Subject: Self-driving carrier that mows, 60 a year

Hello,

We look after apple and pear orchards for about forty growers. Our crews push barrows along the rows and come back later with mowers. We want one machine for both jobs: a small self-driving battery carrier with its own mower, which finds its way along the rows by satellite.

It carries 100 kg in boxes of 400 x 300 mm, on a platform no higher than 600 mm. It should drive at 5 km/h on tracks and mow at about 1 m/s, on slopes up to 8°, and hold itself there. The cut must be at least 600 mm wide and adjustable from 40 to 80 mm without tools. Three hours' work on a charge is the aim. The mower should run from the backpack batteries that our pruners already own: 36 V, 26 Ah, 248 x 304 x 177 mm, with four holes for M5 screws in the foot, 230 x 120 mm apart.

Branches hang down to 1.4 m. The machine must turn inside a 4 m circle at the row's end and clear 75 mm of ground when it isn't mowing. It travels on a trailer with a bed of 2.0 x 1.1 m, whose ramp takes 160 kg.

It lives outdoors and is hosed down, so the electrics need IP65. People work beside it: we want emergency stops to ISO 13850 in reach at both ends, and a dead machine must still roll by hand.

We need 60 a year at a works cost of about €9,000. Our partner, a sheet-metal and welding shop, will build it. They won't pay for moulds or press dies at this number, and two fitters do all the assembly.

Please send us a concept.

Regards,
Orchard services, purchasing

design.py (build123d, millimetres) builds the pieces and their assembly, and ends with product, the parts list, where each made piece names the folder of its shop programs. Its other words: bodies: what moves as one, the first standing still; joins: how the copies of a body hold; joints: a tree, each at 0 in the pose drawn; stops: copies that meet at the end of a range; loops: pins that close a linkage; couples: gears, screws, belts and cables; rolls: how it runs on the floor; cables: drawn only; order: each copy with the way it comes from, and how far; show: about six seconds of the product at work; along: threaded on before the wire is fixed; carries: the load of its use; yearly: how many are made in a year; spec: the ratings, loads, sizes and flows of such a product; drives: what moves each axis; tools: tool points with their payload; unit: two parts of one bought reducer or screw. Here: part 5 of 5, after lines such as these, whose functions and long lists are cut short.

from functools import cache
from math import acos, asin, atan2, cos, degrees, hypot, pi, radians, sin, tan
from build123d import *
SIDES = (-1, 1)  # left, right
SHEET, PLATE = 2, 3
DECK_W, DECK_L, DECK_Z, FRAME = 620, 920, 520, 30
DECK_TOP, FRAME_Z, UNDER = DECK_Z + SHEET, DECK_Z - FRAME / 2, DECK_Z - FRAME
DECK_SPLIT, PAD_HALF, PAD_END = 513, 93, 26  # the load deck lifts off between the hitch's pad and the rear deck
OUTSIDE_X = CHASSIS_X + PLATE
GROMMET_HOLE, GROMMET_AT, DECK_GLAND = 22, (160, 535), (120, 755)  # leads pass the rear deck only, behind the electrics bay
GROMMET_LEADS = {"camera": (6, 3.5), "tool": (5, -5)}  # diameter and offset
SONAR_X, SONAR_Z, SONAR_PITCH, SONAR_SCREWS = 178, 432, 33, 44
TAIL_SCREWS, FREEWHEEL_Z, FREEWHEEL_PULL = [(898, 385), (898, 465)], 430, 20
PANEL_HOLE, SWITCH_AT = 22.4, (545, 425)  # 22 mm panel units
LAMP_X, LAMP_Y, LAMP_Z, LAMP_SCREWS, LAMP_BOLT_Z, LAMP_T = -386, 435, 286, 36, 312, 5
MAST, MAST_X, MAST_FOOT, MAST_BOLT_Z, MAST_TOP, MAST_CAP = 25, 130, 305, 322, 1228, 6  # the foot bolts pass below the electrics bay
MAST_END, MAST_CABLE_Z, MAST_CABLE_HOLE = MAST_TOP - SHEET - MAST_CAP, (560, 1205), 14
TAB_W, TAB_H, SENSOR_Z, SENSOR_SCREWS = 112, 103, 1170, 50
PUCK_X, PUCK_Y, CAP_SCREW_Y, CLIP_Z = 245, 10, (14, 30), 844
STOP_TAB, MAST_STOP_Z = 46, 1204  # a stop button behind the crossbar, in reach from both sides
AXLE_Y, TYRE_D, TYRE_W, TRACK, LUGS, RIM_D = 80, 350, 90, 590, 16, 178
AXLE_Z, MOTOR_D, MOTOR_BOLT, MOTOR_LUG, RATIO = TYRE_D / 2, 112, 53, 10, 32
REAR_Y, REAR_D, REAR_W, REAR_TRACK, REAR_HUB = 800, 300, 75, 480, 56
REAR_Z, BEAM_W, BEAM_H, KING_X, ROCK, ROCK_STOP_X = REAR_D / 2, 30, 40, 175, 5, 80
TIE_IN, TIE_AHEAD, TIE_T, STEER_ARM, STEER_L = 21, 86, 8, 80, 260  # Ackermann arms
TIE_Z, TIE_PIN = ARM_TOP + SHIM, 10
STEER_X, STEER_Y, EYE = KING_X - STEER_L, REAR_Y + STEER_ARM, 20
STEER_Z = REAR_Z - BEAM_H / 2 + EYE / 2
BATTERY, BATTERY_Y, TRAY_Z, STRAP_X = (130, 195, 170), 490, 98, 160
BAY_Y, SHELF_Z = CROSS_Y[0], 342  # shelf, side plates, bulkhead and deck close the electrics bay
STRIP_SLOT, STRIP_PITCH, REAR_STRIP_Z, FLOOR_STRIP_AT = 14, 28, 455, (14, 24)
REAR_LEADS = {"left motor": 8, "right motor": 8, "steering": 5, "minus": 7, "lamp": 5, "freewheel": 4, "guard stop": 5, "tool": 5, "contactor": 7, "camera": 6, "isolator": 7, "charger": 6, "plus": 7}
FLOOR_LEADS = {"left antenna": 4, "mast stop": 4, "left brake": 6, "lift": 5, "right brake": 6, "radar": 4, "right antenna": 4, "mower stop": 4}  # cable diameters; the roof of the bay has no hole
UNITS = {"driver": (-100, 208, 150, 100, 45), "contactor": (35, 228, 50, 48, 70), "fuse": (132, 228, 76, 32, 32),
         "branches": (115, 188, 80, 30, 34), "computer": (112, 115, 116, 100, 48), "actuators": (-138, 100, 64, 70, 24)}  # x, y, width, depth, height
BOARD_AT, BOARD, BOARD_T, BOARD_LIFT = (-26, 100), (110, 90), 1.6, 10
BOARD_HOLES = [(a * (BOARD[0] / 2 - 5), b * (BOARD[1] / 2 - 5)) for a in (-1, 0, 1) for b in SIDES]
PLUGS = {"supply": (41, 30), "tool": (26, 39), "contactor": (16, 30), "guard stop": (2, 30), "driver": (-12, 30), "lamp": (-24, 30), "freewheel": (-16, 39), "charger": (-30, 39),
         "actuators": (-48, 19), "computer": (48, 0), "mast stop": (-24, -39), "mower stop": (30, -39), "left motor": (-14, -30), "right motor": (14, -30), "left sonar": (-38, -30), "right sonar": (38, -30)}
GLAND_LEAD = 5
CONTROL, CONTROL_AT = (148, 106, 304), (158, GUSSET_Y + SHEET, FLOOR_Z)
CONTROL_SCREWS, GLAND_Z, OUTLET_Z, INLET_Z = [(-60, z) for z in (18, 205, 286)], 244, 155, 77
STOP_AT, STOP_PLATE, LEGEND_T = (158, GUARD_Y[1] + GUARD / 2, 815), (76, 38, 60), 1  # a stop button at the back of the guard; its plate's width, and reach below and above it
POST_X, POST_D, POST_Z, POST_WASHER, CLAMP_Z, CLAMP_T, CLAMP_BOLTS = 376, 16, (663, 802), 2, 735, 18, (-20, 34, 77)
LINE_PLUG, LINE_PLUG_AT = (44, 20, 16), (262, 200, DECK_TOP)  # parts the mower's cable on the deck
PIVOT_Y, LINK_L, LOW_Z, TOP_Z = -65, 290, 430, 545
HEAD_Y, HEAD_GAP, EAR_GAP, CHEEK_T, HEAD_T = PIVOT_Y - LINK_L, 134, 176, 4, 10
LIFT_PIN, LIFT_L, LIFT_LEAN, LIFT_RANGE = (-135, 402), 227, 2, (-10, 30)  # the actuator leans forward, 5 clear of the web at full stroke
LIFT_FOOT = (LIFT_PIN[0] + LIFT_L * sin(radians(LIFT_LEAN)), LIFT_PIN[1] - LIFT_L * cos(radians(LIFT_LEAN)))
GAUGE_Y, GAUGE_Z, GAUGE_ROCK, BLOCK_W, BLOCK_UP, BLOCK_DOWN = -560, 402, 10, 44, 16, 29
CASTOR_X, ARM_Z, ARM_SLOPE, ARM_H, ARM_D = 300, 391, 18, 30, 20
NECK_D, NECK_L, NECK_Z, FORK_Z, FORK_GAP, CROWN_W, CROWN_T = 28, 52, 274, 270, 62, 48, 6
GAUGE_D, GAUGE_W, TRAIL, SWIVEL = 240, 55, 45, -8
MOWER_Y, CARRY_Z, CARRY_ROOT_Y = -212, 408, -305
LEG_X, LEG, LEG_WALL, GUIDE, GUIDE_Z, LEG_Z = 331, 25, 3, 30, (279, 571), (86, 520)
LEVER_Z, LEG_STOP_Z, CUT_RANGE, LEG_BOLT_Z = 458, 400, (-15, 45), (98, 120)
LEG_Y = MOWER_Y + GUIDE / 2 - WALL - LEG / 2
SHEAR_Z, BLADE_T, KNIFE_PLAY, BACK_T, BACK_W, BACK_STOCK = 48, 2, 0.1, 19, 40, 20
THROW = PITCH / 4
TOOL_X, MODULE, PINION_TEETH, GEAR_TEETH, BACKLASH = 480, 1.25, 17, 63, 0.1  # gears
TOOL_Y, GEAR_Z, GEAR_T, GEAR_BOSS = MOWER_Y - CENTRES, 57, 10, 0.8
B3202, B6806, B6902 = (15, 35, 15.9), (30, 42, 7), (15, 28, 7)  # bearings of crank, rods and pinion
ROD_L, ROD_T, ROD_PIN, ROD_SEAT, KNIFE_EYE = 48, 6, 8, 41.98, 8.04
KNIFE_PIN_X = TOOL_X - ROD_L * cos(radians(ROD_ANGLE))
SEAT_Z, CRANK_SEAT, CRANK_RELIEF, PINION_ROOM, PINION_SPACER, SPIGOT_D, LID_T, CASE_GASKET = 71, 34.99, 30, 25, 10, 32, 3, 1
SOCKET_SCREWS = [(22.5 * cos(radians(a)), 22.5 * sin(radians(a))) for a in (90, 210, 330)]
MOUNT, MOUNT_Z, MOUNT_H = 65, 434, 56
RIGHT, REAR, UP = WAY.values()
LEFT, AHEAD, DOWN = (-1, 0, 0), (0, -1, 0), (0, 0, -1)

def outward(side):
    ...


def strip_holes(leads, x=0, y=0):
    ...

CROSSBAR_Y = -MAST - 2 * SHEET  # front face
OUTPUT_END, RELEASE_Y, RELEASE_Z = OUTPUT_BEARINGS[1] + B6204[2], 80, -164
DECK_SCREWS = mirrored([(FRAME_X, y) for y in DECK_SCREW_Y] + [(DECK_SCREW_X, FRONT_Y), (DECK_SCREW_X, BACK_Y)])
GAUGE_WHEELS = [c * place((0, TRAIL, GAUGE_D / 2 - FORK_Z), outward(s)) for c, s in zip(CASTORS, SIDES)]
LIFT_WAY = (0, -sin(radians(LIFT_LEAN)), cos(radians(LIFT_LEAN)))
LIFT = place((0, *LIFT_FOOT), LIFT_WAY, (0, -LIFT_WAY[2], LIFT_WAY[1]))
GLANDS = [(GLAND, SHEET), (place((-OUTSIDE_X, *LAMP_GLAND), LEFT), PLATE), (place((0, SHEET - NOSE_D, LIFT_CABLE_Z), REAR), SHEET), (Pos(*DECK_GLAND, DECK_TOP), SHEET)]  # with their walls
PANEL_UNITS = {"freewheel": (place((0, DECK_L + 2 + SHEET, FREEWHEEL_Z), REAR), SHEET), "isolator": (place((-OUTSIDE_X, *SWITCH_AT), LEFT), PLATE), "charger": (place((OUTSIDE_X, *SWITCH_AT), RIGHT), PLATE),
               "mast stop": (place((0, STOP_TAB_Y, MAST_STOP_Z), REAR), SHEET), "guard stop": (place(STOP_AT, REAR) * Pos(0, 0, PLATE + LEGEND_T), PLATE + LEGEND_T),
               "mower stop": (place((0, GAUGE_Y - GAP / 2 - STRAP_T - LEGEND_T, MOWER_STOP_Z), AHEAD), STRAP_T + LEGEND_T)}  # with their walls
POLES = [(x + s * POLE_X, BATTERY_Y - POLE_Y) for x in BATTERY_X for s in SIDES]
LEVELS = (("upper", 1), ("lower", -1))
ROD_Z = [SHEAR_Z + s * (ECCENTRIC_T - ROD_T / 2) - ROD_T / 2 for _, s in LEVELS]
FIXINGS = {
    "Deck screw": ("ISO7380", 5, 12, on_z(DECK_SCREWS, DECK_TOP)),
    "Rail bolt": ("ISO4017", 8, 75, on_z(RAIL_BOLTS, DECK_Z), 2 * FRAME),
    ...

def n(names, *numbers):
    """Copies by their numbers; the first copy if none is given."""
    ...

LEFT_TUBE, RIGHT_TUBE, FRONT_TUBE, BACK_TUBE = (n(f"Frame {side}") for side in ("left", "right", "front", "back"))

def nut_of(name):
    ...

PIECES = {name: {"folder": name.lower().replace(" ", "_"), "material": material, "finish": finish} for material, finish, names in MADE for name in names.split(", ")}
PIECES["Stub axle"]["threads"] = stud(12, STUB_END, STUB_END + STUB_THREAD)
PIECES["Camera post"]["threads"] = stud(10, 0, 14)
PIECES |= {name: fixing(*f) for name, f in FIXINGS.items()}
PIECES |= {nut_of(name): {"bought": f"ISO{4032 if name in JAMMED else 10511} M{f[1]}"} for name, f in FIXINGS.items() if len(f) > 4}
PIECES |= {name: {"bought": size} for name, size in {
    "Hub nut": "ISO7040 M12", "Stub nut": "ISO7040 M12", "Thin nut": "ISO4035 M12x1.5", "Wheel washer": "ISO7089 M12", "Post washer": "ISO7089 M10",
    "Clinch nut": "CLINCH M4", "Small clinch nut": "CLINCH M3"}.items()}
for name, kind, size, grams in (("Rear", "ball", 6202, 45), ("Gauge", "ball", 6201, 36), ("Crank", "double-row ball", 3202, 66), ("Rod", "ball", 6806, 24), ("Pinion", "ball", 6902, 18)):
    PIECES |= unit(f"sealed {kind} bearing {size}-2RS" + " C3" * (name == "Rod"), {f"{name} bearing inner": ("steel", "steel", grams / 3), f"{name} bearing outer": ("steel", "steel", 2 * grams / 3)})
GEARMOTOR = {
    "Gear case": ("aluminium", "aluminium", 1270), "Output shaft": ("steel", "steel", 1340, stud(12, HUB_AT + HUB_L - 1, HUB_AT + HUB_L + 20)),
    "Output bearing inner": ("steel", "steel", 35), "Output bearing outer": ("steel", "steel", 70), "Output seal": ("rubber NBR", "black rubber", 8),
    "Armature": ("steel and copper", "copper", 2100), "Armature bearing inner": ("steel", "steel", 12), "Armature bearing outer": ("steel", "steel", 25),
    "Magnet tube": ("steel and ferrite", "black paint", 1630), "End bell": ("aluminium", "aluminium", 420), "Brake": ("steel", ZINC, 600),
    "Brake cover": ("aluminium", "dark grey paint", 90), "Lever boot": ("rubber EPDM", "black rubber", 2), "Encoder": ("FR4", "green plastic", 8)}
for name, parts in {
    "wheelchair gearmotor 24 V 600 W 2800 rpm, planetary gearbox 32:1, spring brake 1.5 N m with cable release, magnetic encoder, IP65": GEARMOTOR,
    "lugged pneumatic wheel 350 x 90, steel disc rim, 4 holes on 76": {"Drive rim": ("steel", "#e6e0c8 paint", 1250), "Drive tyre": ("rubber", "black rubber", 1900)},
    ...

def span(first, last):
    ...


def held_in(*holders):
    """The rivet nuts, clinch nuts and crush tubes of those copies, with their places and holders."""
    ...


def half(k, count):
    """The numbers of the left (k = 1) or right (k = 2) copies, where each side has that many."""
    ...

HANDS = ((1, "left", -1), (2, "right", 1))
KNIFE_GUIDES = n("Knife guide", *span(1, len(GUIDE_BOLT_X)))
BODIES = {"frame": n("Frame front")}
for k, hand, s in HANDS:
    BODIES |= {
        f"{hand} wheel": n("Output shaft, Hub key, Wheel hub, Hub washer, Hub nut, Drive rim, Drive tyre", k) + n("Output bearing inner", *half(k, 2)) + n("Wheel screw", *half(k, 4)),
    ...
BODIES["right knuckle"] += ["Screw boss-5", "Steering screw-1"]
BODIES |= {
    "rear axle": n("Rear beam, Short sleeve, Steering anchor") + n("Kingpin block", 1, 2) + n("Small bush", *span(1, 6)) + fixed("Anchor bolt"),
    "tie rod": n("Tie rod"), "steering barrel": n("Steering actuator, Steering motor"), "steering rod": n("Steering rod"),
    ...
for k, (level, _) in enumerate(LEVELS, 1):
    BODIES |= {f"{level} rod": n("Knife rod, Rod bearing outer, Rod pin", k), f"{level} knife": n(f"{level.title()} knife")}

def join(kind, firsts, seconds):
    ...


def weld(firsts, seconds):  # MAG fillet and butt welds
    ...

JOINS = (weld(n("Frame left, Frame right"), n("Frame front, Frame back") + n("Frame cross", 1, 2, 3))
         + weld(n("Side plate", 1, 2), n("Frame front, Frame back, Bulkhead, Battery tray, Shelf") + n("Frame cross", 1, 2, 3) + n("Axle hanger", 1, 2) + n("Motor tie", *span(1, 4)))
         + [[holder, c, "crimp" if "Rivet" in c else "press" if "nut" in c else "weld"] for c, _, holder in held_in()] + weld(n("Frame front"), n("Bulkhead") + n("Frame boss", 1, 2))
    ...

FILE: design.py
for k, hand, s in HANDS:
    for a, b in (("Mast upright", "Mast cap"), ("Knuckle", "Stub axle"), ("Knuckle", "Steering arm"), ("Guard hoop", "Base side"), ("Guard hoop", "Roof side"), ("Head plate", "Head boss"),
                 ("Head plate", "Carrier arm"), ("Carrier arm", "Arm flange"), ("Spacer tube", "Spacer flange"), ("Spacer tube", "Spacer cap"), ("Gauge arm", "Castor neck"), ("Fork crown", "Castor stem")):
        JOINS += weld(n(a, k), n(b, k))
    JOINS += (weld(n("Side rail", k), n("Rail foot", *half(k, 2))) + weld(n("Leg guide", k), n("Standoff", *half(k, 4)) + n("Screw boss", *half(k, 2))) + weld(n("Pivot block"), n("Gauge arm", k))
              + weld(n("Fork crown", k), n("Fork leg", *half(k, 2)))
              + join("press", n("Castor neck", k), n("Castor bush", *half(k, 2))) + join("press", n("Rear rim", k), n("Rear bearing outer", *half(k, 2)))
              + join("press", n("Gauge rim", k), n("Gauge bearing outer", *half(k, 2))) + join("press", n("Output shaft", k), n("Hub key", k))
              + join("snap", n("Mast upright", k), n("Mast grommet", *half(k, 3))) + join("press", n("Battery", k), n("Pole cover", *half(k, 2))))


def joint(name, kind, on, at, axis, moves=None, **more):
    return {"name": name, "type": kind, "on": on, "moves": moves or name, "at": list(at), "axis": list(axis), **more}


STEER_RANGE = (-38, 46)  # the inner wheel turns 35 degrees
JOINTS = [joint("rear axle", "hinge", "frame", (0, REAR_Y, REAR_Z), REAR, range=[-ROCK, ROCK], holds_by="load")]
for k, hand, s in HANDS:
    JOINTS += [joint(f"{hand} wheel", "hinge", "frame", (s * TRACK / 2, AXLE_Y, AXLE_Z), RIGHT),
               joint(f"{hand} armature", "hinge", "frame", (s * 100, AXLE_Y, AXLE_Z), RIGHT),
               joint(f"{hand} knuckle", "hinge", "rear axle", (s * KING_X, REAR_Y, REAR_Z), UP),
               joint(f"{hand} rear wheel", "hinge", f"{hand} knuckle", (s * REAR_TRACK / 2, REAR_Y, REAR_Z), RIGHT)]
JOINTS += [
    joint("tie rod", "hinge", "left knuckle", (TIE_IN - KING_X, REAR_Y - TIE_AHEAD, TIE_Z + TIE_T / 2), UP),
    joint("steering barrel", "hinge", "rear axle", (STEER_X, STEER_Y, STEER_Z), UP),
    joint("steering", "slide", "steering barrel", (0, STEER_Y, STEER_Z), RIGHT, "steering rod", range=list(STEER_RANGE)),
    joint("lower link", "hinge", "frame", (0, PIVOT_Y, LOW_Z), LEFT),
    joint("upper link", "hinge", "frame", (0, PIVOT_Y, TOP_Z), LEFT),
    joint("head", "hinge", "lower link", (0, HEAD_Y, LOW_Z), RIGHT),
    joint("lift barrel", "hinge", "frame", (0, *LIFT_FOOT), RIGHT),
    joint("lift", "slide", "lift barrel", (LIFT * Pos(0, 0, LIFT_L / 2)).position, LIFT_WAY, "lift rod", range=list(LIFT_RANGE)),
    # It rocks at any height; only on a level floor must the mower be lifted first
    joint("gauge axle", "hinge", "head", (0, GAUGE_Y, GAUGE_Z), REAR, range=[-GAUGE_ROCK, GAUGE_ROCK], after={"lift": LIFT_RANGE[1]}, holds_by="load"),
    joint("cutting height", "slide", "head", (-LEG_X, LEG_Y, LEVER_Z), UP, "cutter", range=list(CUT_RANGE), holds_by=["Clamp lever-1", "Leg-1"]),
    joint("tool shaft", "hinge", "cutter", (TOOL_X, TOOL_Y, MOUNT_Z), UP),
    joint("crank", "hinge", "cutter", (TOOL_X, MOWER_Y, SEAT_Z + B3202[2] / 2), UP),
    joint("freewheel", "slide", "frame", (0, DECK_L, FREEWHEEL_Z), REAR, "freewheel handle", range=[0, FREEWHEEL_PULL], holds_by=["Freewheel handle-1", "Freewheel barrel-1"]),
]
for (level, s), z in zip(LEVELS, ROD_Z):
    JOINTS += [joint(f"{level} rod", "hinge", "crank", (TOOL_X, MOWER_Y - s * THROW, z + ROD_T / 2), UP),
               joint(f"{level} knife", "slide", "cutter", (0, MOWER_Y, SHEAR_Z + s * BLADE_T / 2), RIGHT, range=[TOOL_X - ROD_L + k * THROW - KNIFE_PIN_X for k in SIDES])]
for k, hand, s in HANDS:
    JOINTS += [joint(f"{hand} castor", "hinge", "gauge axle", (s * CASTOR_X, GAUGE_Y, NECK_Z + NECK_L / 2), UP),
               joint(f"{hand} gauge wheel", "hinge", f"{hand} castor", GAUGE_WHEELS[k - 1].position, GAUGE_WHEELS[1].z_axis.direction)]

# ---------------------------------------------------------------- order of assembly


def put(names, way=None, travel=60):
    return [{"put": names, **({"from": list(way), "travel": travel} if way else {})}]


def carry(names, *moves):
    """The moves run from the place outward."""
    return [{"put": names, "path": [list(m) for m in moves]}]


def each(names, way, travel=60):
    return [step for name in names for step in put([name], way, travel)]


def sides(names, travel=60, way=1):
    return [step for k, _, s in HANDS for name in names.split(", ") for step in put(n(name, k), outward(s * way), travel)]


def group(name, steps, way=None, travel=60):
    return [{"group": name, "steps": steps}] + put([f"@{name}"], way, travel)


def fasten(names, *numbers):
    """Drives the screws of those sets along their axes, then their nuts."""
    steps = []
    for name in names.split(", "):
        _, d, length, places, *grip = FIXINGS[name]
        ways = {}
        for k in numbers or span(1, len(places)):
            ways.setdefault(tuple(round(v, 5) + 0 for v in places[k - 1].z_axis.direction), []).append(k)
        for way, ks in ways.items():
            steps += put(n(name, *ks), way, length + 15)
        for way, ks in ways.items() if grip else ():
            steps += put(n(nut_of(name), *ks), [-v for v in way], 2 * d + 2)
    return steps


def fit_inserts(kind, *holders):
    """Crush tubes and the shelf's clinch nuts go in before a frame is welded, rivet nuts after it is coated."""
    ways = {}
    for name, p, _ in held_in(*holders):
        if kind in name.lower():
            ways.setdefault(tuple(round(v, 5) + 0 for v in p.z_axis.direction), []).append(name)
    return [step for way, names in ways.items() for step in put(names, way, 10 if kind == "clinch" else 40)]


def through_control_opening(name, at):
    """The control box is welded and anodised before its steel nuts go in; an offset anvil squeezes them home."""
    lift, middle = at.z_axis.direction * 10, Vector(CONTROL_AT) + Vector(0, *CONTROL[1:]) / 2
    return carry([name], lift, middle - at.position - lift, (0, CONTROL[1], 0))


def beside_tube(name, rise):
    return [step for k, (x, y) in enumerate(SOCKET_SCREWS, 1) for step in carry(n(name, k), (0, 0, rise), (3 * x, 3 * y, 0))]


def bushes(name, pair_number, way, tube=None):
    first, second = half(pair_number, 2)
    return put(n(name, first), way, 15) + put(n(name, second), [-v for v in way], 15) + (put([tube], way, 190) if tube else [])


def shims(first):
    return put(n("Shim", first), RIGHT, 20) + put(n("Shim", first + 1), LEFT, 20)


def bearing(name, k, way):
    return put(n(f"{name} bearing inner, {name} bearing outer", k), way, 45)


def wheel(name, k, way):
    outer, inner = half(k, 2)
    return put(n(f"{name} rim, {name} tyre", k)) + bearing(name, outer, way) + put(n(f"{name} wheel spacer", k), [-v for v in way]) + bearing(name, inner, [-v for v in way])


FRAME_TUBES = LEFT_TUBE + RIGHT_TUBE + FRONT_TUBE + BACK_TUBE
ORDER = (put(n("Frame front")) + put(n("Frame left"), REAR) + put(n("Frame right"), REAR) + put(n("Frame back"), REAR) + put(n("Frame cross", 1, 2, 3), UP)
         + fit_inserts("crush", *FRAME_TUBES, *n("Frame cross", 2, 3)) + put(n("Frame boss", 1, 2), UP) + put(n("Side plate", 1, 2), DOWN) + put(n("Bulkhead"), AHEAD) + put(n("Hitch boss", 1, 2), AHEAD)
         + group("shelf", put(n("Shelf")) + fit_inserts("clinch", "Shelf-1"), DOWN, 420)
         + put(n("Motor tie", 2, 4), DOWN, 160) + put(n("Motor tie", 1, 3), DOWN, 60)
         + group("hangers", put(n("Axle hanger")) + put(n("Stop bar", 1, 2), REAR) + put(n("Axle hanger", 2), REAR), DOWN, 150) + carry(n("Axle stay", 1, 2), (0, -40, -40), (0, 0, -400)) + put(n("Battery tray"), DOWN, 100)
         + fit_inserts("rivet", *FRAME_TUBES, *n("Side plate", 1, 2)) + put(n("Sonar patch", 1, 2), REAR, 40))
for k, hand, s in HANDS:
    out = outward(s)
    ORDER += put([c for name in GEARMOTOR for c in n(name, *(half(k, 2) if "bearing" in name else (k,)))], out, 200) + put(n("Motor bolt", *half(k, 4)), out, 40)
ORDER += group("belly", put(n("Belly guard")) + fit_inserts("rivet", "Belly guard-1"), DOWN) + fasten("Belly screw")
ORDER += put(n("Rear grommet"), REAR, 15) + put(n("Floor grommet"), UP, 15) + put(n("Gland", 2), LEFT, 20) + put(n("Thin nut", 4), RIGHT, 20)
for k, hand, s in HANDS:
    out = outward(s)
    ORDER += put(n("Hub key", k), (0, s, 0), 15) + each(n("Wheel hub, Hub washer, Hub nut", k), out, 80) + put(n("Drive rim, Drive tyre", k), out, 100) + fasten("Wheel screw", *half(k, 4))

REAR_AXLE = (put(n("Rear beam")) + put(n("Short sleeve"), REAR) + sides("Kingpin block") + put(n("Steering anchor"), DOWN)
             + bushes("Small bush", 1, AHEAD, "Short pivot tube-1") + bushes("Small bush", 2, UP, "Kingpin tube-1") + bushes("Small bush", 3, UP, "Kingpin tube-2"))
for k, hand, s in HANDS:
    knuckle = put(n("Knuckle", k)) + put(n("Stub axle", k), outward(s)) + put(n("Steering arm", k), DOWN) + (put(["Screw boss-5"], UP) if s > 0 else [])
    REAR_AXLE += group(f"{hand} knuckle", knuckle, outward(s)) + fasten("King bolt", k)
REAR_AXLE += (put(n("Shim", 1, 2), UP, 20) + put(n("Tie rod"), UP, 100) + fasten("Tie bolt") + put(n("Steering actuator, Steering motor, Steering rod"), UP, 100) + fasten("Anchor bolt, Steering screw"))
ORDER += group("rear axle", REAR_AXLE, DOWN, 100) + put(n("Axle pivot bolt"), AHEAD, 85) + carry(n("Axle pivot nut"), (0, 19.5, 0), (0, 0, -60))
for k, hand, s in HANDS:
    ORDER += group(f"{hand} rear wheel", wheel("Rear", k, outward(s)), outward(s), 100) + each(n("Wheel washer, Stub nut", k), outward(s), 30)

ORDER += (put(n("Battery pad", *span(1, 4)), UP) + each(n("Battery", 1, 2), RIGHT, 340) + put(n("Pole cover", *span(1, 4)), UP, 20)
          + group("strap", put(n("Battery strap")) + put(n("Battery pad", *span(5, 8)), DOWN, 170), UP, 430) + fasten("Strap bolt")
          + put(n("Motor driver, Contactor, Main fuse, Fuse box, Computer, Actuator driver"), UP, 190) + fasten("Unit screw")
          + put(n("Board post", *span(1, len(BOARD_HOLES))), UP, 20) + put(n("Control board"), UP, 180) + fasten("Board screw")
          + put(n("Isolator"), LEFT) + put(n("Panel nut", 2), RIGHT, 50) + put(n("Charge socket"), RIGHT) + put(n("Panel nut", 3), LEFT, 50)
          + group("tail", put(n("Tail cover")) + put(n("Freewheel barrel, Freewheel handle"), REAR) + put(n("Panel nut"), AHEAD, 50), REAR) + fasten("Tail screw")
          + group("lamp", put(n("Lamp bracket")) + put(n("Side lamp"), DOWN) + fasten("Lamp screw"), LEFT) + fasten("Lamp bracket bolt")
          + put(n("Lashing hook", 1, 3), LEFT, 30) + put(n("Lashing hook", 2, 4), RIGHT, 30) + sides("Load stop", 30) + fasten("Hook screw, Load stop screw")
          + group("left upright", put(n("Mast upright")) + fit_inserts("crush", "Mast upright-1") + put(n("Mast cap"), UP) + put(n("Mast grommet", 1, 2), RIGHT, 10) + put(n("Mast grommet", 3), LEFT, 10), AHEAD)
          + group("right upright", put(n("Mast upright", 2)) + fit_inserts("crush", "Mast upright-2") + put(n("Mast cap", 2), UP) + put(n("Mast clip"), DOWN, 580) + put(n("Thumb screw"), RIGHT, 20)
                  + put(n("Mast grommet", 4, 5), LEFT, 10) + put(n("Mast grommet", 6), RIGHT, 10), AHEAD)
          + put(n("Mast foot bolt", 1, 2), AHEAD) + carry(n("Mast foot nut", 1, 2), (0, 240, 0), (0, 0, -250)) + put(n("Sealing washer", *span(1, 4)), REAR, 20) + fasten("Mast bolt")
          + group("crossbar", put(n("Crossbar")) + put(n("Front sensor"), AHEAD) + fasten("Sensor screw") + put(n("Antenna", 1, 2), UP) + put(n("Thin nut", 1, 2), DOWN, 20)
                  + put(n("Stop button"), REAR) + carry(n("Panel nut", 4), (0, -45, 0), (0, 0, -100)), UP) + fasten("Crossbar screw")
          + group("nose", put(n("Nose")) + put(n("Sonar") + n("Sonar eye", 1, 2), AHEAD) + put(n("Sonar", 2) + n("Sonar eye", 3, 4), AHEAD) + fasten("Sonar screw")
                  + put(n("Gland", 3), REAR, 50) + put(n("Thin nut", 5), AHEAD, 20), AHEAD) + fasten("Nose bolt")
          + put(n("Hitch pad"), UP, 40) + group("rear deck", put(n("Rear deck")) + put(["Grommet-1", "Gland-4"], UP, 15) + put(n("Thin nut", 6), DOWN, 20), UP, 40)
          + fasten("Deck screw", *[k for k, (_, y) in enumerate(DECK_SCREWS, 1) if y > DECK_SPLIT]))
for name, rail, feet, way in (("left rail", "Side rail-1", (1, 2), LEFT), ("right rail", "Side rail-2", (3, 4), RIGHT), ("rear rail", "Rear rail-1", (5, 6), REAR)):
    ORDER += group(name, put([rail]) + put(n("Rail foot", *feet), DOWN) + fit_inserts("crush", *n("Rail foot", *feet)), way)
ORDER += fasten("Rail bolt")

GUARD_STEPS = (put(n("Base cross")) + put(n("Base side", 1, 2), REAR) + put(n("Base back"), REAR) + fit_inserts("crush", "Base cross-1", "Base side-1", "Base side-2")
               + put(n("Guard floor"), UP) + sides("Guard hoop") + put(n("Guard strut"), UP)
               + group("roof frame", put(n("Roof cross")) + put(n("Roof side", 1, 2), REAR) + put(n("Roof cross", 2), REAR), UP) + put(n("Stop plate"), REAR)
               + put(n("Gusset"), UP, 370) + fit_inserts("rivet", "Guard floor-1", *n("Roof side", 1, 2)) + put(n("Pack stop"), UP) + fasten("Base bolt")
               + put(n("Stop collar"), REAR) + put(n("Stop button", 2), REAR) + put(n("Panel nut", 5), AHEAD, 50))
CONTROL_STEPS = (put(n("Control box")) + put(n("Control box back"), REAR, 120) + [step for name, at, _ in held_in("Control box-1", "Control box back-1") for step in through_control_opening(name, at)]
                 + put(n("Pack inlet, Inlet ring, Inlet plug"), AHEAD) + put(n("Tool outlet, Gland"), AHEAD) + fasten("Outlet screw") + put(n("Thin nut", 3), REAR, 20)
                 + carry(n("Tool driver"), (-25, 0, 0), (0, 100, 0)) + carry(n("Tool contactor"), (25, 0, 0), (0, 100, 0)) + fasten("Tool driver screw, Tool contactor screw")
                 + each(n("Control box gasket, Control box lid"), REAR, 20) + fasten("Control lid screw"))
ORDER += (group("guard", GUARD_STEPS, UP, 120) + fasten("Guard bolt") + [{"group": "control box", "steps": CONTROL_STEPS}] + carry(["@control box"], (0, 0, 10), (0, 70, 0), (0, 0, 330)) + fasten("Gusset screw")
          + carry(n("Pack base, Pack case, Pack cover, Pack plug, Pack cap"), (0, 0, 70), (0, 420, 0)) + fasten("Pack screw") + put(n("Roof"), UP, 20) + fasten("Roof screw")
          + put(n("Post clamp"), REAR, 40) + group("camera", put(n("Camera post")) + put(n("Post washer"), UP, 20) + put(n("Camera, Rod aerial") + n("Camera eye", 1, 2), UP, 20), AHEAD)
          + put(n("Clamp cap"), AHEAD, 40) + fasten("Clamp screw"))

HITCH_STEPS = (put(n("Hitch web")) + sides("Hitch cheek") + put(n("Hitch bar"), REAR) + each(n("Hitch cap, Hitch stay, Hitch top"), UP) + put(["Screw boss-7"], LEFT) + fasten("Cheek boss screw")
               + put(n("Lift actuator, Lift motor, Lift rod"), DOWN, 280) + put(n("Actuator spacer", 1, 2), DOWN, 40) + shims(3) + fasten("Lift foot bolt"))
LINK_STEPS = (put(["Short sleeve-2"]) + sides("Link strap") + put(n("Link web"), UP) + put(n("Link barrel"), AHEAD)
              + bushes("Small bush", 4, RIGHT, "Short pivot tube-2") + bushes("Small bush", 5, RIGHT, "Head pivot tube-1"))
ORDER += (group("hitch", HITCH_STEPS, AHEAD, 100) + fasten("Hitch screw, Hitch top screw") + [{"group": "lower link", "steps": LINK_STEPS}] + [put(["@lower link"], AHEAD, 150)[0] | {"turn": {"at": [0, PIVOT_Y, LOW_Z], "axis": LEFT, "angle": 24}}]
          + fasten("Low link bolt") + shims(5) + fasten("Lift rod bolt")
          + group("upper link", put(n("Top link")) + put(n("Rear sleeve"), REAR) + put(n("Front sleeve"), AHEAD)
                  + bushes("Small bush", 6, RIGHT, "Hitch pivot tube-1") + bushes("Small bush", 7, RIGHT, "Head pivot tube-2"), UP) + fasten("Top link bolt"))

HEAD_STEPS = (put(n("Head cross")) + fit_inserts("crush", "Head cross-1") + sides("Head plate, Head boss, Carrier arm, Arm flange") + put(n("Head beam"), AHEAD) + put(n("Rear cheek"), DOWN) + put(n("Stop bar", 3, 4), AHEAD) + put(n("Front cheek"), AHEAD)
              + put(["Screw boss-6"], LEFT, 20) + fasten("Head boss screw") + put(n("Lock bolt"), UP, 90) + put(n("Lock nut"), DOWN, 60)
              + put(n("Stop collar", 2), AHEAD) + put(n("Stop button", 3), AHEAD) + put(n("Panel nut", 6), REAR, 50))
ORDER += group("head", HEAD_STEPS, (0, -1, -0.12), 150) + put(n("Barrel washer"), RIGHT, 20) + put(n("Barrel washer", 2), LEFT, 20) + fasten("Barrel bolt, Head bolt")
for k, hand, s in HANDS:
    out = outward(s)
    guide = put(n("Leg guide", k)) + put(n("Standoff", *half(k, 4)), outward(-s)) + put(n("Screw boss", 2 * k - 1), AHEAD) + put(n("Screw boss", 2 * k), REAR)
    ORDER += (group(f"{hand} spacer", put(n("Spacer flange", k)) + each(n("Spacer tube, Spacer cap", k), out), out) + fasten("Flange bolt", *half(k, 2))
              + put(n("Leg plate", k), out) + fasten("Spacer screw", *half(k, 4)) + group(f"{hand} guide", guide, out) + fasten("Standoff screw", *half(k, 4))
              + group(f"{hand} leg", put(n("Leg", k)) + fit_inserts("crush", f"Leg-{k}"), UP, 500) + fasten("Leg stop screw", k) + put(n("Clamp lever, Lever button", k), AHEAD, 30))


def eccentric_steps(k):
    """The bearing goes into the rod by its outer ring, and on to the eccentric by its inner ring."""
    level, s = LEVELS[k - 1]
    inward = (0, 0, -s)
    return group(f"{level} eccentric", put(n("Knife rod", k)) + put(n("Rod pin", k), inward, 15) + bearing("Rod", k, inward) + put(n(f"{level.title()} eccentric"), inward, 15), DOWN, 30)


CRANK_STEPS = (put(n("Crank case")) + put(["Grease nipple-3"], UP, 15) + bearing("Crank", 1, UP) + group("crank", put(n("Crank gear")) + put(n("Crank dowel", 1, 2), DOWN, 20), DOWN) + eccentric_steps(1)
               + group("pinion", put(n("Pinion")) + bearing("Pinion", 1, UP) + put(n("Pinion spacer"), UP, 30) + bearing("Pinion", 2, UP), UP) + put(n("Knife wiper"), DOWN, 25))
COLUMN_STEPS = (put(n("Lower socket")) + put(n("Tool tube"), UP, 100) + put(n("Upper socket"), UP) + fasten("Tube set screw") + put(n("Motor mount"), UP)
                + group("tool motor", put(n("Tool stator, Tool rotor")) + put(n("Clutch hub, Clutch drum"), DOWN, 35) + put(n("Tool shaft"), DOWN, 25) + fasten("Clutch set screw"), UP, 430)
                + beside_tube("Tool motor screw", -72))
CUTTER_STEPS = (put(n("Back bar")) + put(KNIFE_GUIDES, DOWN, 20) + put(n("Wear strip"), DOWN, 20) + group("crank case", CRANK_STEPS, UP) + fasten("Case screw")
                + each(n("Upper knife, Lower knife, Clamp strip"), DOWN, 30) + fasten("Blade bolt") + eccentric_steps(2) + put(n("Crank washer"), UP, 20) + fasten("Crank screw") + put(n("End cap"), UP, 15)
                + each(["Knife wiper-2", "Case gasket-1", "Case lid-1"], DOWN, 20) + fasten("Case lid screw") + put(n("Leg foot", 1, 2), UP) + fasten("Foot screw")
                + group("column", COLUMN_STEPS, UP) + beside_tube("Socket screw", 20)
                + group("tool box", put(n("Tool box")) + group("tool box back", put(n("Tool box back")) + fit_inserts("clinch", "Tool box back-1"), REAR, 120), UP, 170)
                + fasten("Tool box screw") + put(n("Tool box lid"), UP, 20) + fasten("Tool lid screw"))
ORDER += group("cutter", CUTTER_STEPS, AHEAD, 150) + fasten("Leg bolt")

GAUGE_STEPS = (put(n("Pivot block")) + sides("Gauge arm, Castor neck") + put(n("Lock lug"), REAR) + bushes("Large bush", 1, AHEAD, "Gauge pivot tube-1")
               + bushes("Castor bush", 1, UP) + bushes("Castor bush", 2, UP) + sides("Grease nipple", 15))

for k, hand, s in HANDS:
    castor = (put(n("Fork crown", k)) + put(n("Fork leg", *half(k, 2)), DOWN) + put(n("Castor stem", k), UP) + group(f"{hand} gauge wheel", wheel("Gauge", k, GAUGE_WHEELS[k - 1].z_axis.direction), DOWN, 160)
              + put(n("Wheel washer", *half(k + 1, 2)), DOWN, 40) + fasten("Gauge wheel bolt", k))
    GAUGE_STEPS += group(f"{hand} castor", castor, DOWN, 70) + put(n("Stem washer", k), UP, 20) + fasten("Stem screw", k)
ORDER += group("gauge axle", GAUGE_STEPS, DOWN) + fasten("Gauge pivot bolt")
ORDER += (group("deck", put(n("Deck")) + put(n("Bay seal"), DOWN, 15), UP, 130)
          + fasten("Deck screw", *[k for k, (_, y) in enumerate(DECK_SCREWS, 1) if y < DECK_SPLIT]) + put(n("Line plug"), UP, 30))

# ---------------------------------------------------------------- wiring
# 24 V drive rail, 80 A: two 12.8 V 50 Ah batteries in series, main fuse, isolator, contactor, motor driver; 10 mm2. Each gearmotor has a 2 x 4 mm2 lead, 45 A peak.
# 24 V auxiliary rail: from the contactor's input, behind the isolator, to the fuse box, and on by twin leads to control board (5 A) and computer (5 A).
# A twin lead from the motor driver's terminals brings minus and the box's second feed, for the actuator driver (10 A). The board makes 5 V, 1 A for encoders and sonars.
# Charging: the box's third feed comes from the main fuse, ahead of the isolator, and goes to the socket (10 A), so that it charges while switched off.
# Stop loop: the three stop buttons, the freewheel handle's contact and the charging socket's contact lie in series in the feed of both contactors' coils and both brake coils.
# Any of them, or the isolator, takes the power off wheels, actuators and knives. The buttons' second contacts open the tool driver's enable line, which a resistor then pulls low.
# The board's three low-side outputs switch the contactors, the brakes and the side lamp. Steering and lift actuators hang on the actuator driver, 5 A each, which is fed behind the contactor.
# 36 V tool rail, 30 A: backpack battery, inlet, tool contactor, tool driver, outlet, tool motor with its Hall sensors. The tool lead has five cores: coil (2), enable, speed and minus.
# The board's plugs differ in series or pin count wherever a swap would do harm; only the two sonars, the two gearmotors and like contacts of the stop loop share a plug.
# Radar, antennas and camera go to the computer. The mast's leads run down inside the uprights and the nose, and rise into the bay through its floor.


def cable(d, colour, start, end, *points):
    """Leaves its first point along start and reaches its last along end; points on the frame are given without a body."""
    through = [[p[0], *map(list, p[1:])] if isinstance(p[0], str) else ["frame", list(p)] for p in points]
    through[0].append(list(start))
    through[-1].append(list(end))
    return {"d": d, "finish": f"{colour} rubber", "through": through}


def lid(name, dx=0, dy=0):
    x, y, _, _, h = UNITS[name]
    return x + dx, y + dy, SHELF_Z + h


def plug(name):
    return BOARD_AT[0] + PLUGS[name][0], BOARD_AT[1] + PLUGS[name][1], SHELF_Z + BOARD_LIFT + BOARD_T


def rear_entry(name, way=AHEAD):
    return "frame", (strip_holes(REAR_LEADS)[list(REAR_LEADS).index(name)][0], BAY_Y - SHEET / 2, REAR_STRIP_Z), way


def floor_entry(name, way):
    return "frame", (*strip_holes(FLOOR_LEADS, *FLOOR_STRIP_AT)[list(FLOOR_LEADS).index(name)], SHELF_Z - SHEET / 2), way


def deck_entry(name):
    return "frame", (GROMMET_AT[0] + GROMMET_LEADS[name][1], GROMMET_AT[1], DECK_Z + SHEET / 2), DOWN


def down_the_mast(name, s, dy):
    """From inside the top of an upright to the floor of the bay; its two leads lie dy ahead of and behind the middle."""
    y, (low, _), x = dy - MAST / 2, MAST_CABLE_Z, floor_entry(name, UP)[1][0]
    return [(s * MAST_X, y, 1150), ("frame", (s * MAST_X, y, 1100), DOWN), ("frame", (s * MAST_X, y, low + 18), DOWN), ("frame", (s * (MAST_X - MAST / 2 + 1), y, low), (-s, 0, -0.3)),
            ("frame", (s * 107, y, low - 18), DOWN), ("frame", (s * 107, y, DECK_Z), DOWN), (s * 95, y, 430), (s * (36 + dy), -16, 320), ("frame", (s * (36 + dy), 2, 290), REAR), ((x + s * 36) / 2, 23 + dy, 294), (x, FLOOR_STRIP_AT[1], 322), floor_entry(name, UP)]


def line_plug(end):
    return tuple(Vector(LINE_PLUG_AT) + (end * LINE_PLUG[0] / 2, 0, LINE_PLUG[2] / 2))


def in_box(x, y, z):
    return tuple(Vector(CONTROL_AT) + (x, y, z))


def through_gland(k):
    p = GLANDS[k][0]
    return [("frame", (p * Pos(0, 0, z)).position, -p.z_axis.direction) for z in (22, -11)]


def pole(k):
    return *POLES[k], TRAY_Z + BATTERY[2] + 10


ISOLATOR_END, CHARGER_END = 42 - OUTSIDE_X, OUTSIDE_X - 42
CABLES = [
    cable(7, "black", UP, DOWN, pole(1), (0, POLES[1][1], 308), pole(2)),
    cable(7, "red", UP, DOWN, pole(3), (120, 400, 345), (150, 350, 430), rear_entry("plus"), lid("fuse", 26, 4)),
    cable(7, "red", UP, LEFT, lid("fuse", -26, 4), rear_entry("isolator", REAR), (40, 420, 450), (-90, 540, 430), (ISOLATOR_END, SWITCH_AT[0], SWITCH_AT[1] + 5)),
    cable(7, "red", RIGHT, DOWN, (ISOLATOR_END, SWITCH_AT[0], SWITCH_AT[1] - 5), (-95, 505, 415), (10, 390, 440), rear_entry("contactor"), lid("contactor", 13, 12)),
    cable(7, "red", UP, DOWN, lid("contactor", -13, 12), (-10, 245, 448), lid("driver", 56, 41)),
    cable(7, "black", UP, DOWN, pole(0), (-102, 400, 345), (-88, 350, 430), rear_entry("minus"), lid("driver", 30, 41)),
    cable(6, "black", LEFT, DOWN, (CHARGER_END, *SWITCH_AT), (105, 500, 425), (122, 380, 450), rear_entry("charger"), (128, 225, 445), lid("branches", 30)),
    cable(5, "red", UP, DOWN, lid("fuse", -26, -8), (122, 204, 400), lid("branches", 22, 6)),
    cable(4, "yellow", UP, DOWN, lid("branches", 36, -8), (120, 160, 468), (-10, 142, 462), plug("charger")),
    cable(5, "red", UP, DOWN, lid("contactor", 16, -2), (68, 208, 440), lid("branches", -30, 8)),
    cable(6, "red", UP, DOWN, lid("driver", 64, 30), (25, 205, 465), lid("branches", -15, 8)),
    cable(5, "red", UP, DOWN, lid("branches", -30, -8), (50, 158, 425), plug("supply")),
    cable(5, "red", UP, DOWN, lid("branches", 10, -8), (125, 164, 425), lid("computer", 14, 34)),
    cable(5, "black", UP, DOWN, lid("driver", 40, -41), (-48, 152, 415), plug("driver")),
    cable(4, "black", UP, DOWN, lid("contactor", 0, -14), (20, 175, 440), plug("contactor")),
    cable(5, "red", UP, DOWN, lid("branches", -12, -8), (60, 165, 455), (-100, 140, 450), lid("actuators", -12, 22)),
    cable(4, "grey", UP, DOWN, lid("actuators", 20, 0), (-95, 110, 395), plug("actuators")),
    cable(5, "grey", UP, DOWN, lid("computer", -48, -10), (42, 102, 418), plug("computer")),
    cable(4, "yellow", AHEAD, DOWN, (0, DECK_L + 4 - 42, FREEWHEEL_Z + 5), (0, 780, 432), (-10, 560, 465), rear_entry("freewheel"), (-36, 185, 440), plug("freewheel")),
    cable(GLAND_LEAD, "yellow", AHEAD, DOWN, (STOP_AT[0], STOP_AT[1] - 38, STOP_AT[2]), (145, 800, 790), (125, 762, 680), *through_gland(3), (118, 715, 470), (100, 560, 468), (20, 400, 462), rear_entry("guard stop"),
          (-14, 185, 440), plug("guard stop")),
    cable(4, "yellow", LEFT, DOWN, (-9.5, 12, MAST_STOP_Z), (-60, 0, 1204), ("frame", (MAST / 2 - MAST_X, -MAST / 2 + 3, MAST_CABLE_Z[1]), LEFT), *down_the_mast("mast stop", -1, 3), (-53, 42, 385), plug("mast stop")),
    # Between the head's and the hitch's pivots it runs parallel to the links, so that lifting doesn't stretch it
    cable(4, "yellow", REAR, DOWN, ("head", (PANEL_UNITS["mower stop"][0] * Pos(0, 0, -42)).position), ("head", (12, -480, 610)), ("head", (45, HEAD_Y, TOP_Z + 30)), (100, PIVOT_Y, TOP_Z + 30),
          ("frame", (107, -21, DECK_Z), DOWN), (101, -22, 430), (46, -19, 322), ("frame", (45, 2, 300), REAR), (80, 14, 300), (112, FLOOR_STRIP_AT[1], 322), floor_entry("mower stop", UP),
          (96, 46, 378), (36, 50, 398), plug("mower stop")),
    cable(5, "black", RIGHT, DOWN, (LAMP_X + 25, LAMP_Y, LAMP_Z - 30), (-315, 425, 258), (-268, 394, 276), *through_gland(1), (-140, 378, 340), (-65, 350, 435), rear_entry("lamp"), (-48, 180, 440), plug("lamp")),
    cable(5, "black", UP, DOWN, lid("actuators", -12, -22), (-110, 45, 420), (-22, 26, 410), floor_entry("lift", DOWN), (0, 12, 306), *through_gland(2), (0, -66, 292), ("lift barrel", (LIFT * Pos(-48, 0, 104)).position)),
    cable(5, "black", UP, DOWN, lid("actuators", -20, 0), (-150, 150, 440), rear_entry("steering", REAR), (-75, 440, 385), (-40, 600, 365), (-30, 760, 330), (-20, 840, 320), (-30, 900, 250), ("steering barrel", (-56, 905, 162))),
    cable(8, "black", AHEAD, RIGHT, (-166, 558, 616), (-140, 512, 590), (-60, 508, 560), (20, 510, 560), (50, 490, 535), (5, 475, 530), (-5, 510, 540), (60, 548, 585), (120, 550, 620)),
    cable(8, "black", AHEAD, RIGHT, (158, 517, 704), (175, 478, 660), (182, 450, 560), (178, 340, 529), (196, 225, 529), line_plug(-1)),
    cable(8, "black", RIGHT, (-0.7, 0, 0.7), line_plug(1), (312, 170, 532), (316, 60, 534), (322, -40, 480), ("head", (352, -150, 385)),
          ("cutter", (400, -190, 312)), ("cutter", (455, -212, 284)), ("cutter", (502, -228, 298)), ("cutter", (521, -245, 345)), ("cutter", (524, -258, 440)), ("cutter", (530, TOOL_Y, 520)),
          ("cutter", (TOOL_X + 31.5, TOOL_Y, 560))),
    cable(GLAND_LEAD, "black", UP, DOWN, in_box(56, 60, 225), in_box(35, 48, 250), *reversed([(body, p, -way) for body, p, way in through_gland(0)]), (144, 530, 760), (128, 530, 670), (140, 525, 600), deck_entry("tool"),
          (148, 515, 478), (130, 450, 462), (40, 350, 455), rear_entry("tool"), (14, 185, 440), plug("tool")),
    cable(4, "black", LEFT, DOWN, in_box(40, 70, 210), in_box(-30, 66, 200), in_box(-52, 62, 160)),  # contactor coil
    cable(6, "red", REAR, UP, in_box(-5, 18, INLET_Z), in_box(-25, 56, 66), in_box(-52, 62, 100)),
    cable(6, "red", RIGHT, RIGHT, in_box(-32, 70, 115), in_box(40, 70, 115)),
    cable(6, "black", REAR, RIGHT, in_box(5, 18, INLET_Z), in_box(12, 52, 88), in_box(40, 70, 103)),
    cable(8, "black", LEFT, AHEAD, in_box(40, 58, OUTLET_Z), in_box(0, 18, OUTLET_Z)),
    cable(6, "black", DOWN, DOWN, (POST_X - 18, 548, POST_Z[1]), (356, 530, 745), (335, 520, 650), (300, 520, 570), (250, 526, 548), (185, 532, 565), deck_entry("camera"), (164, 515, 476), (150, 450, 462), (95, 350, 455), rear_entry("camera"), (120, 200, 445), lid("computer", 40, 41)),
]
for k, hand, s in HANDS:
    CABLES += [
        cable(8, "black", UP, AHEAD, lid("driver", -45 + 15 * s, 41), rear_entry(f"{hand} motor", REAR), (-140 + 20 * s, 335, 410), (s * 60 - 35, 318, 315), (s * 67, 240, 205), (s * 67, AXLE_Y + 54, AXLE_Z)),  # motor
        cable(6, "grey", UP, DOWN, (s * 20, AXLE_Y - 30, AXLE_Z + 42), (s * 22, 46, 265), floor_entry(f"{hand} brake", UP), (s * 21 - 13, 42, 390), plug(f"{hand} motor")),  # brake and encoder
        cable(5, "black", outward(s), REAR, (s * (OUTSIDE_X + RELEASE_Z + 7), AXLE_Y, AXLE_Z + RELEASE_Y), ("frame", (s * 72, AXLE_Y, AXLE_Z + RELEASE_Y), outward(s)), (s * 150, 130, 270), (s * 165, 380, 296),
              (s * 160, 560, 340), (s * 120, 660, 400), (s * 40, 760, 422), (s * 4, DECK_L + 4 - 42, FREEWHEEL_Z - 3)),  # brake release
        cable(4, "black", REAR, DOWN, (s * SONAR_X, -SHEET, SONAR_Z), ("frame", (s * SONAR_X, 8, SONAR_Z), REAR), (s * 165, 38, 432), (s * 70 - 20, 52, 425), plug(f"{hand} sonar")),  # sonar
        cable(4, "black", DOWN, DOWN, (s * PUCK_X, PUCK_Y, MAST_TOP - 12), (s * 220, 2, 1199), ("frame", (s * (MAST_X + MAST / 2), -MAST / 2 - 3, MAST_CABLE_Z[1]), outward(-s)),
              *down_the_mast(f"{hand} antenna", s, -3), (s * 55 + 35, 34, 440), lid("computer", s * 25, -41)),  # antenna
    ]
CABLES += [cable(4, "black", REAR, DOWN, (0, CROSSBAR_Y, SENSOR_Z), (22, -2, 1172), (46, -6, 1196), (76, -9, 1204), ("frame", (MAST_X - MAST / 2, -MAST / 2 + 3, MAST_CABLE_Z[1]), RIGHT), *down_the_mast("radar", 1, 3),
                 (75, 42, 415), lid("computer", 0, -41))]  # radar

product = {
    "name": "Orchard carrier with cutter-bar mower",
    "yearly": 60,
    "pieces": PIECES,
    "bodies": BODIES,
    "joins": JOINS,
    "joints": JOINTS,
    "stops": [{"joint": name, "at": s * angle, "between": [moving, f"Stop bar-{first + (s * way > 0)}"]}
              for name, angle, moving, first, way in (("rear axle", ROCK, "Rear beam-1", 1, -1), ("gauge axle", GAUGE_ROCK, "Pivot block-1", 3, -1)) for s in SIDES]
             + [{"joint": "cutting height", "at": end, "between": ["Leg-1", "Leg stop screw-1"]} for end in CUT_RANGE]
             + [{"joint": "lift", "at": end, "between": ["Lift rod-1", "Lift actuator-1"]} for end in LIFT_RANGE]
             + [{"joint": "freewheel", "at": end, "between": ["Freewheel handle-1", "Freewheel barrel-1"]} for end in (0, FREEWHEEL_PULL)],
    "loops": [{"between": ["tie rod", "right knuckle"], "at": [KING_X - TIE_IN, REAR_Y - TIE_AHEAD, TIE_Z + TIE_T / 2], "axis": UP},
              {"between": ["steering rod", "right knuckle"], "at": [KING_X, STEER_Y, STEER_Z], "axis": UP},
              {"between": ["upper link", "head"], "at": [0, HEAD_Y, TOP_Z], "axis": RIGHT},
              {"between": ["lift rod", "lower link"], "at": [0, *LIFT_PIN], "axis": RIGHT}]
             + [{"between": [f"{level} rod", f"{level} knife"], "at": [KNIFE_PIN_X, MOWER_Y, SHEAR_Z + s * BLADE_T / 2], "axis": UP} for level, s in LEVELS],
    "couples": [{"follows": f"{hand} armature", "drive": f"{hand} wheel", "ratio": RATIO, "between": [f"Armature-{k}", f"Output shaft-{k}"], "unit": True} for k, hand, _ in HANDS]
               + [{"follows": "crank", "drive": "tool shaft", "ratio": -PINION_TEETH / GEAR_TEETH, "between": ["Crank gear-1", "Pinion-1"]}],
    "drives": [{"joint": f"{hand} wheel", "by": [f"Magnet tube-{k}", f"Armature-{k}"], "rated": 60, "peak": 90, "speed": 525, "brake": True} for k, hand, _ in HANDS]
              + [{"joint": "steering", "by": ["Steering actuator-1", "Steering rod-1"], "rated": 500, "peak": 750, "speed": 40, "brake": True},
                 {"joint": "lift", "by": ["Lift actuator-1", "Lift rod-1"], "rated": 1500, "peak": 1500, "speed": 5, "brake": True},
                 {"joint": "tool shaft", "by": ["Tool stator-1", "Tool rotor-1"], "rated": 0.95, "peak": 2.4, "speed": 24000}],
    "rolls": {"along": AHEAD, "wheels": [[f"{hand} {name}", f"{tyre} tyre-{k}"] for k, hand, _ in HANDS for name, tyre in (("wheel", "Drive"), ("rear wheel", "Rear"), ("gauge wheel", "Gauge"))]},
    "tools": [{"on": "Deck-1", "at": [0, 300, DECK_TOP], "payload_kg": 100}],
    "carries": [{"on": ["Deck-1"], "newtons": 1000}],
    "cables": CABLES,
    "order": ORDER,
    "show": [{"move": {"left castor": -SWIVEL, "right castor": -SWIVEL, "tool shaft": 1440}, "seconds": 0.6},
             {"move": {"roll": 700, "tool shaft": 6480}, "seconds": 2, "steady": True},
             {"move": {"lift": LIFT_RANGE[1]}, "seconds": 1},
             {"move": {"steering": 40, "gauge axle": 8, "left castor": 35, "right castor": 35}, "seconds": 0.8},
             {"move": {"steering": -32, "gauge axle": -8, "left castor": -20, "right castor": -20}, "seconds": 0.9},
             {"move": {"steering": 0, "gauge axle": 0, "left castor": -SWIVEL, "right castor": -SWIVEL, "roll": 400}, "seconds": 0.8},
             {"move": {"lift": 0}, "seconds": 0.8}],
    # 1200 W is the wheel motors' rating; laden in grass at 1 m/s it draws about 412 W, which the 1280 Wh give for three hours.
    "spec": {"grams": 146000, "volts": 24, "watts": 1200, "ip": 65, "run_hours": 3,
             "loads": [{"joint": f"{hand} wheel", "newton_metres": 90} for _, hand, _ in HANDS] + [{"joint": "lift", "newtons": 1500}, {"joint": "steering", "newtons": 750}]},
}
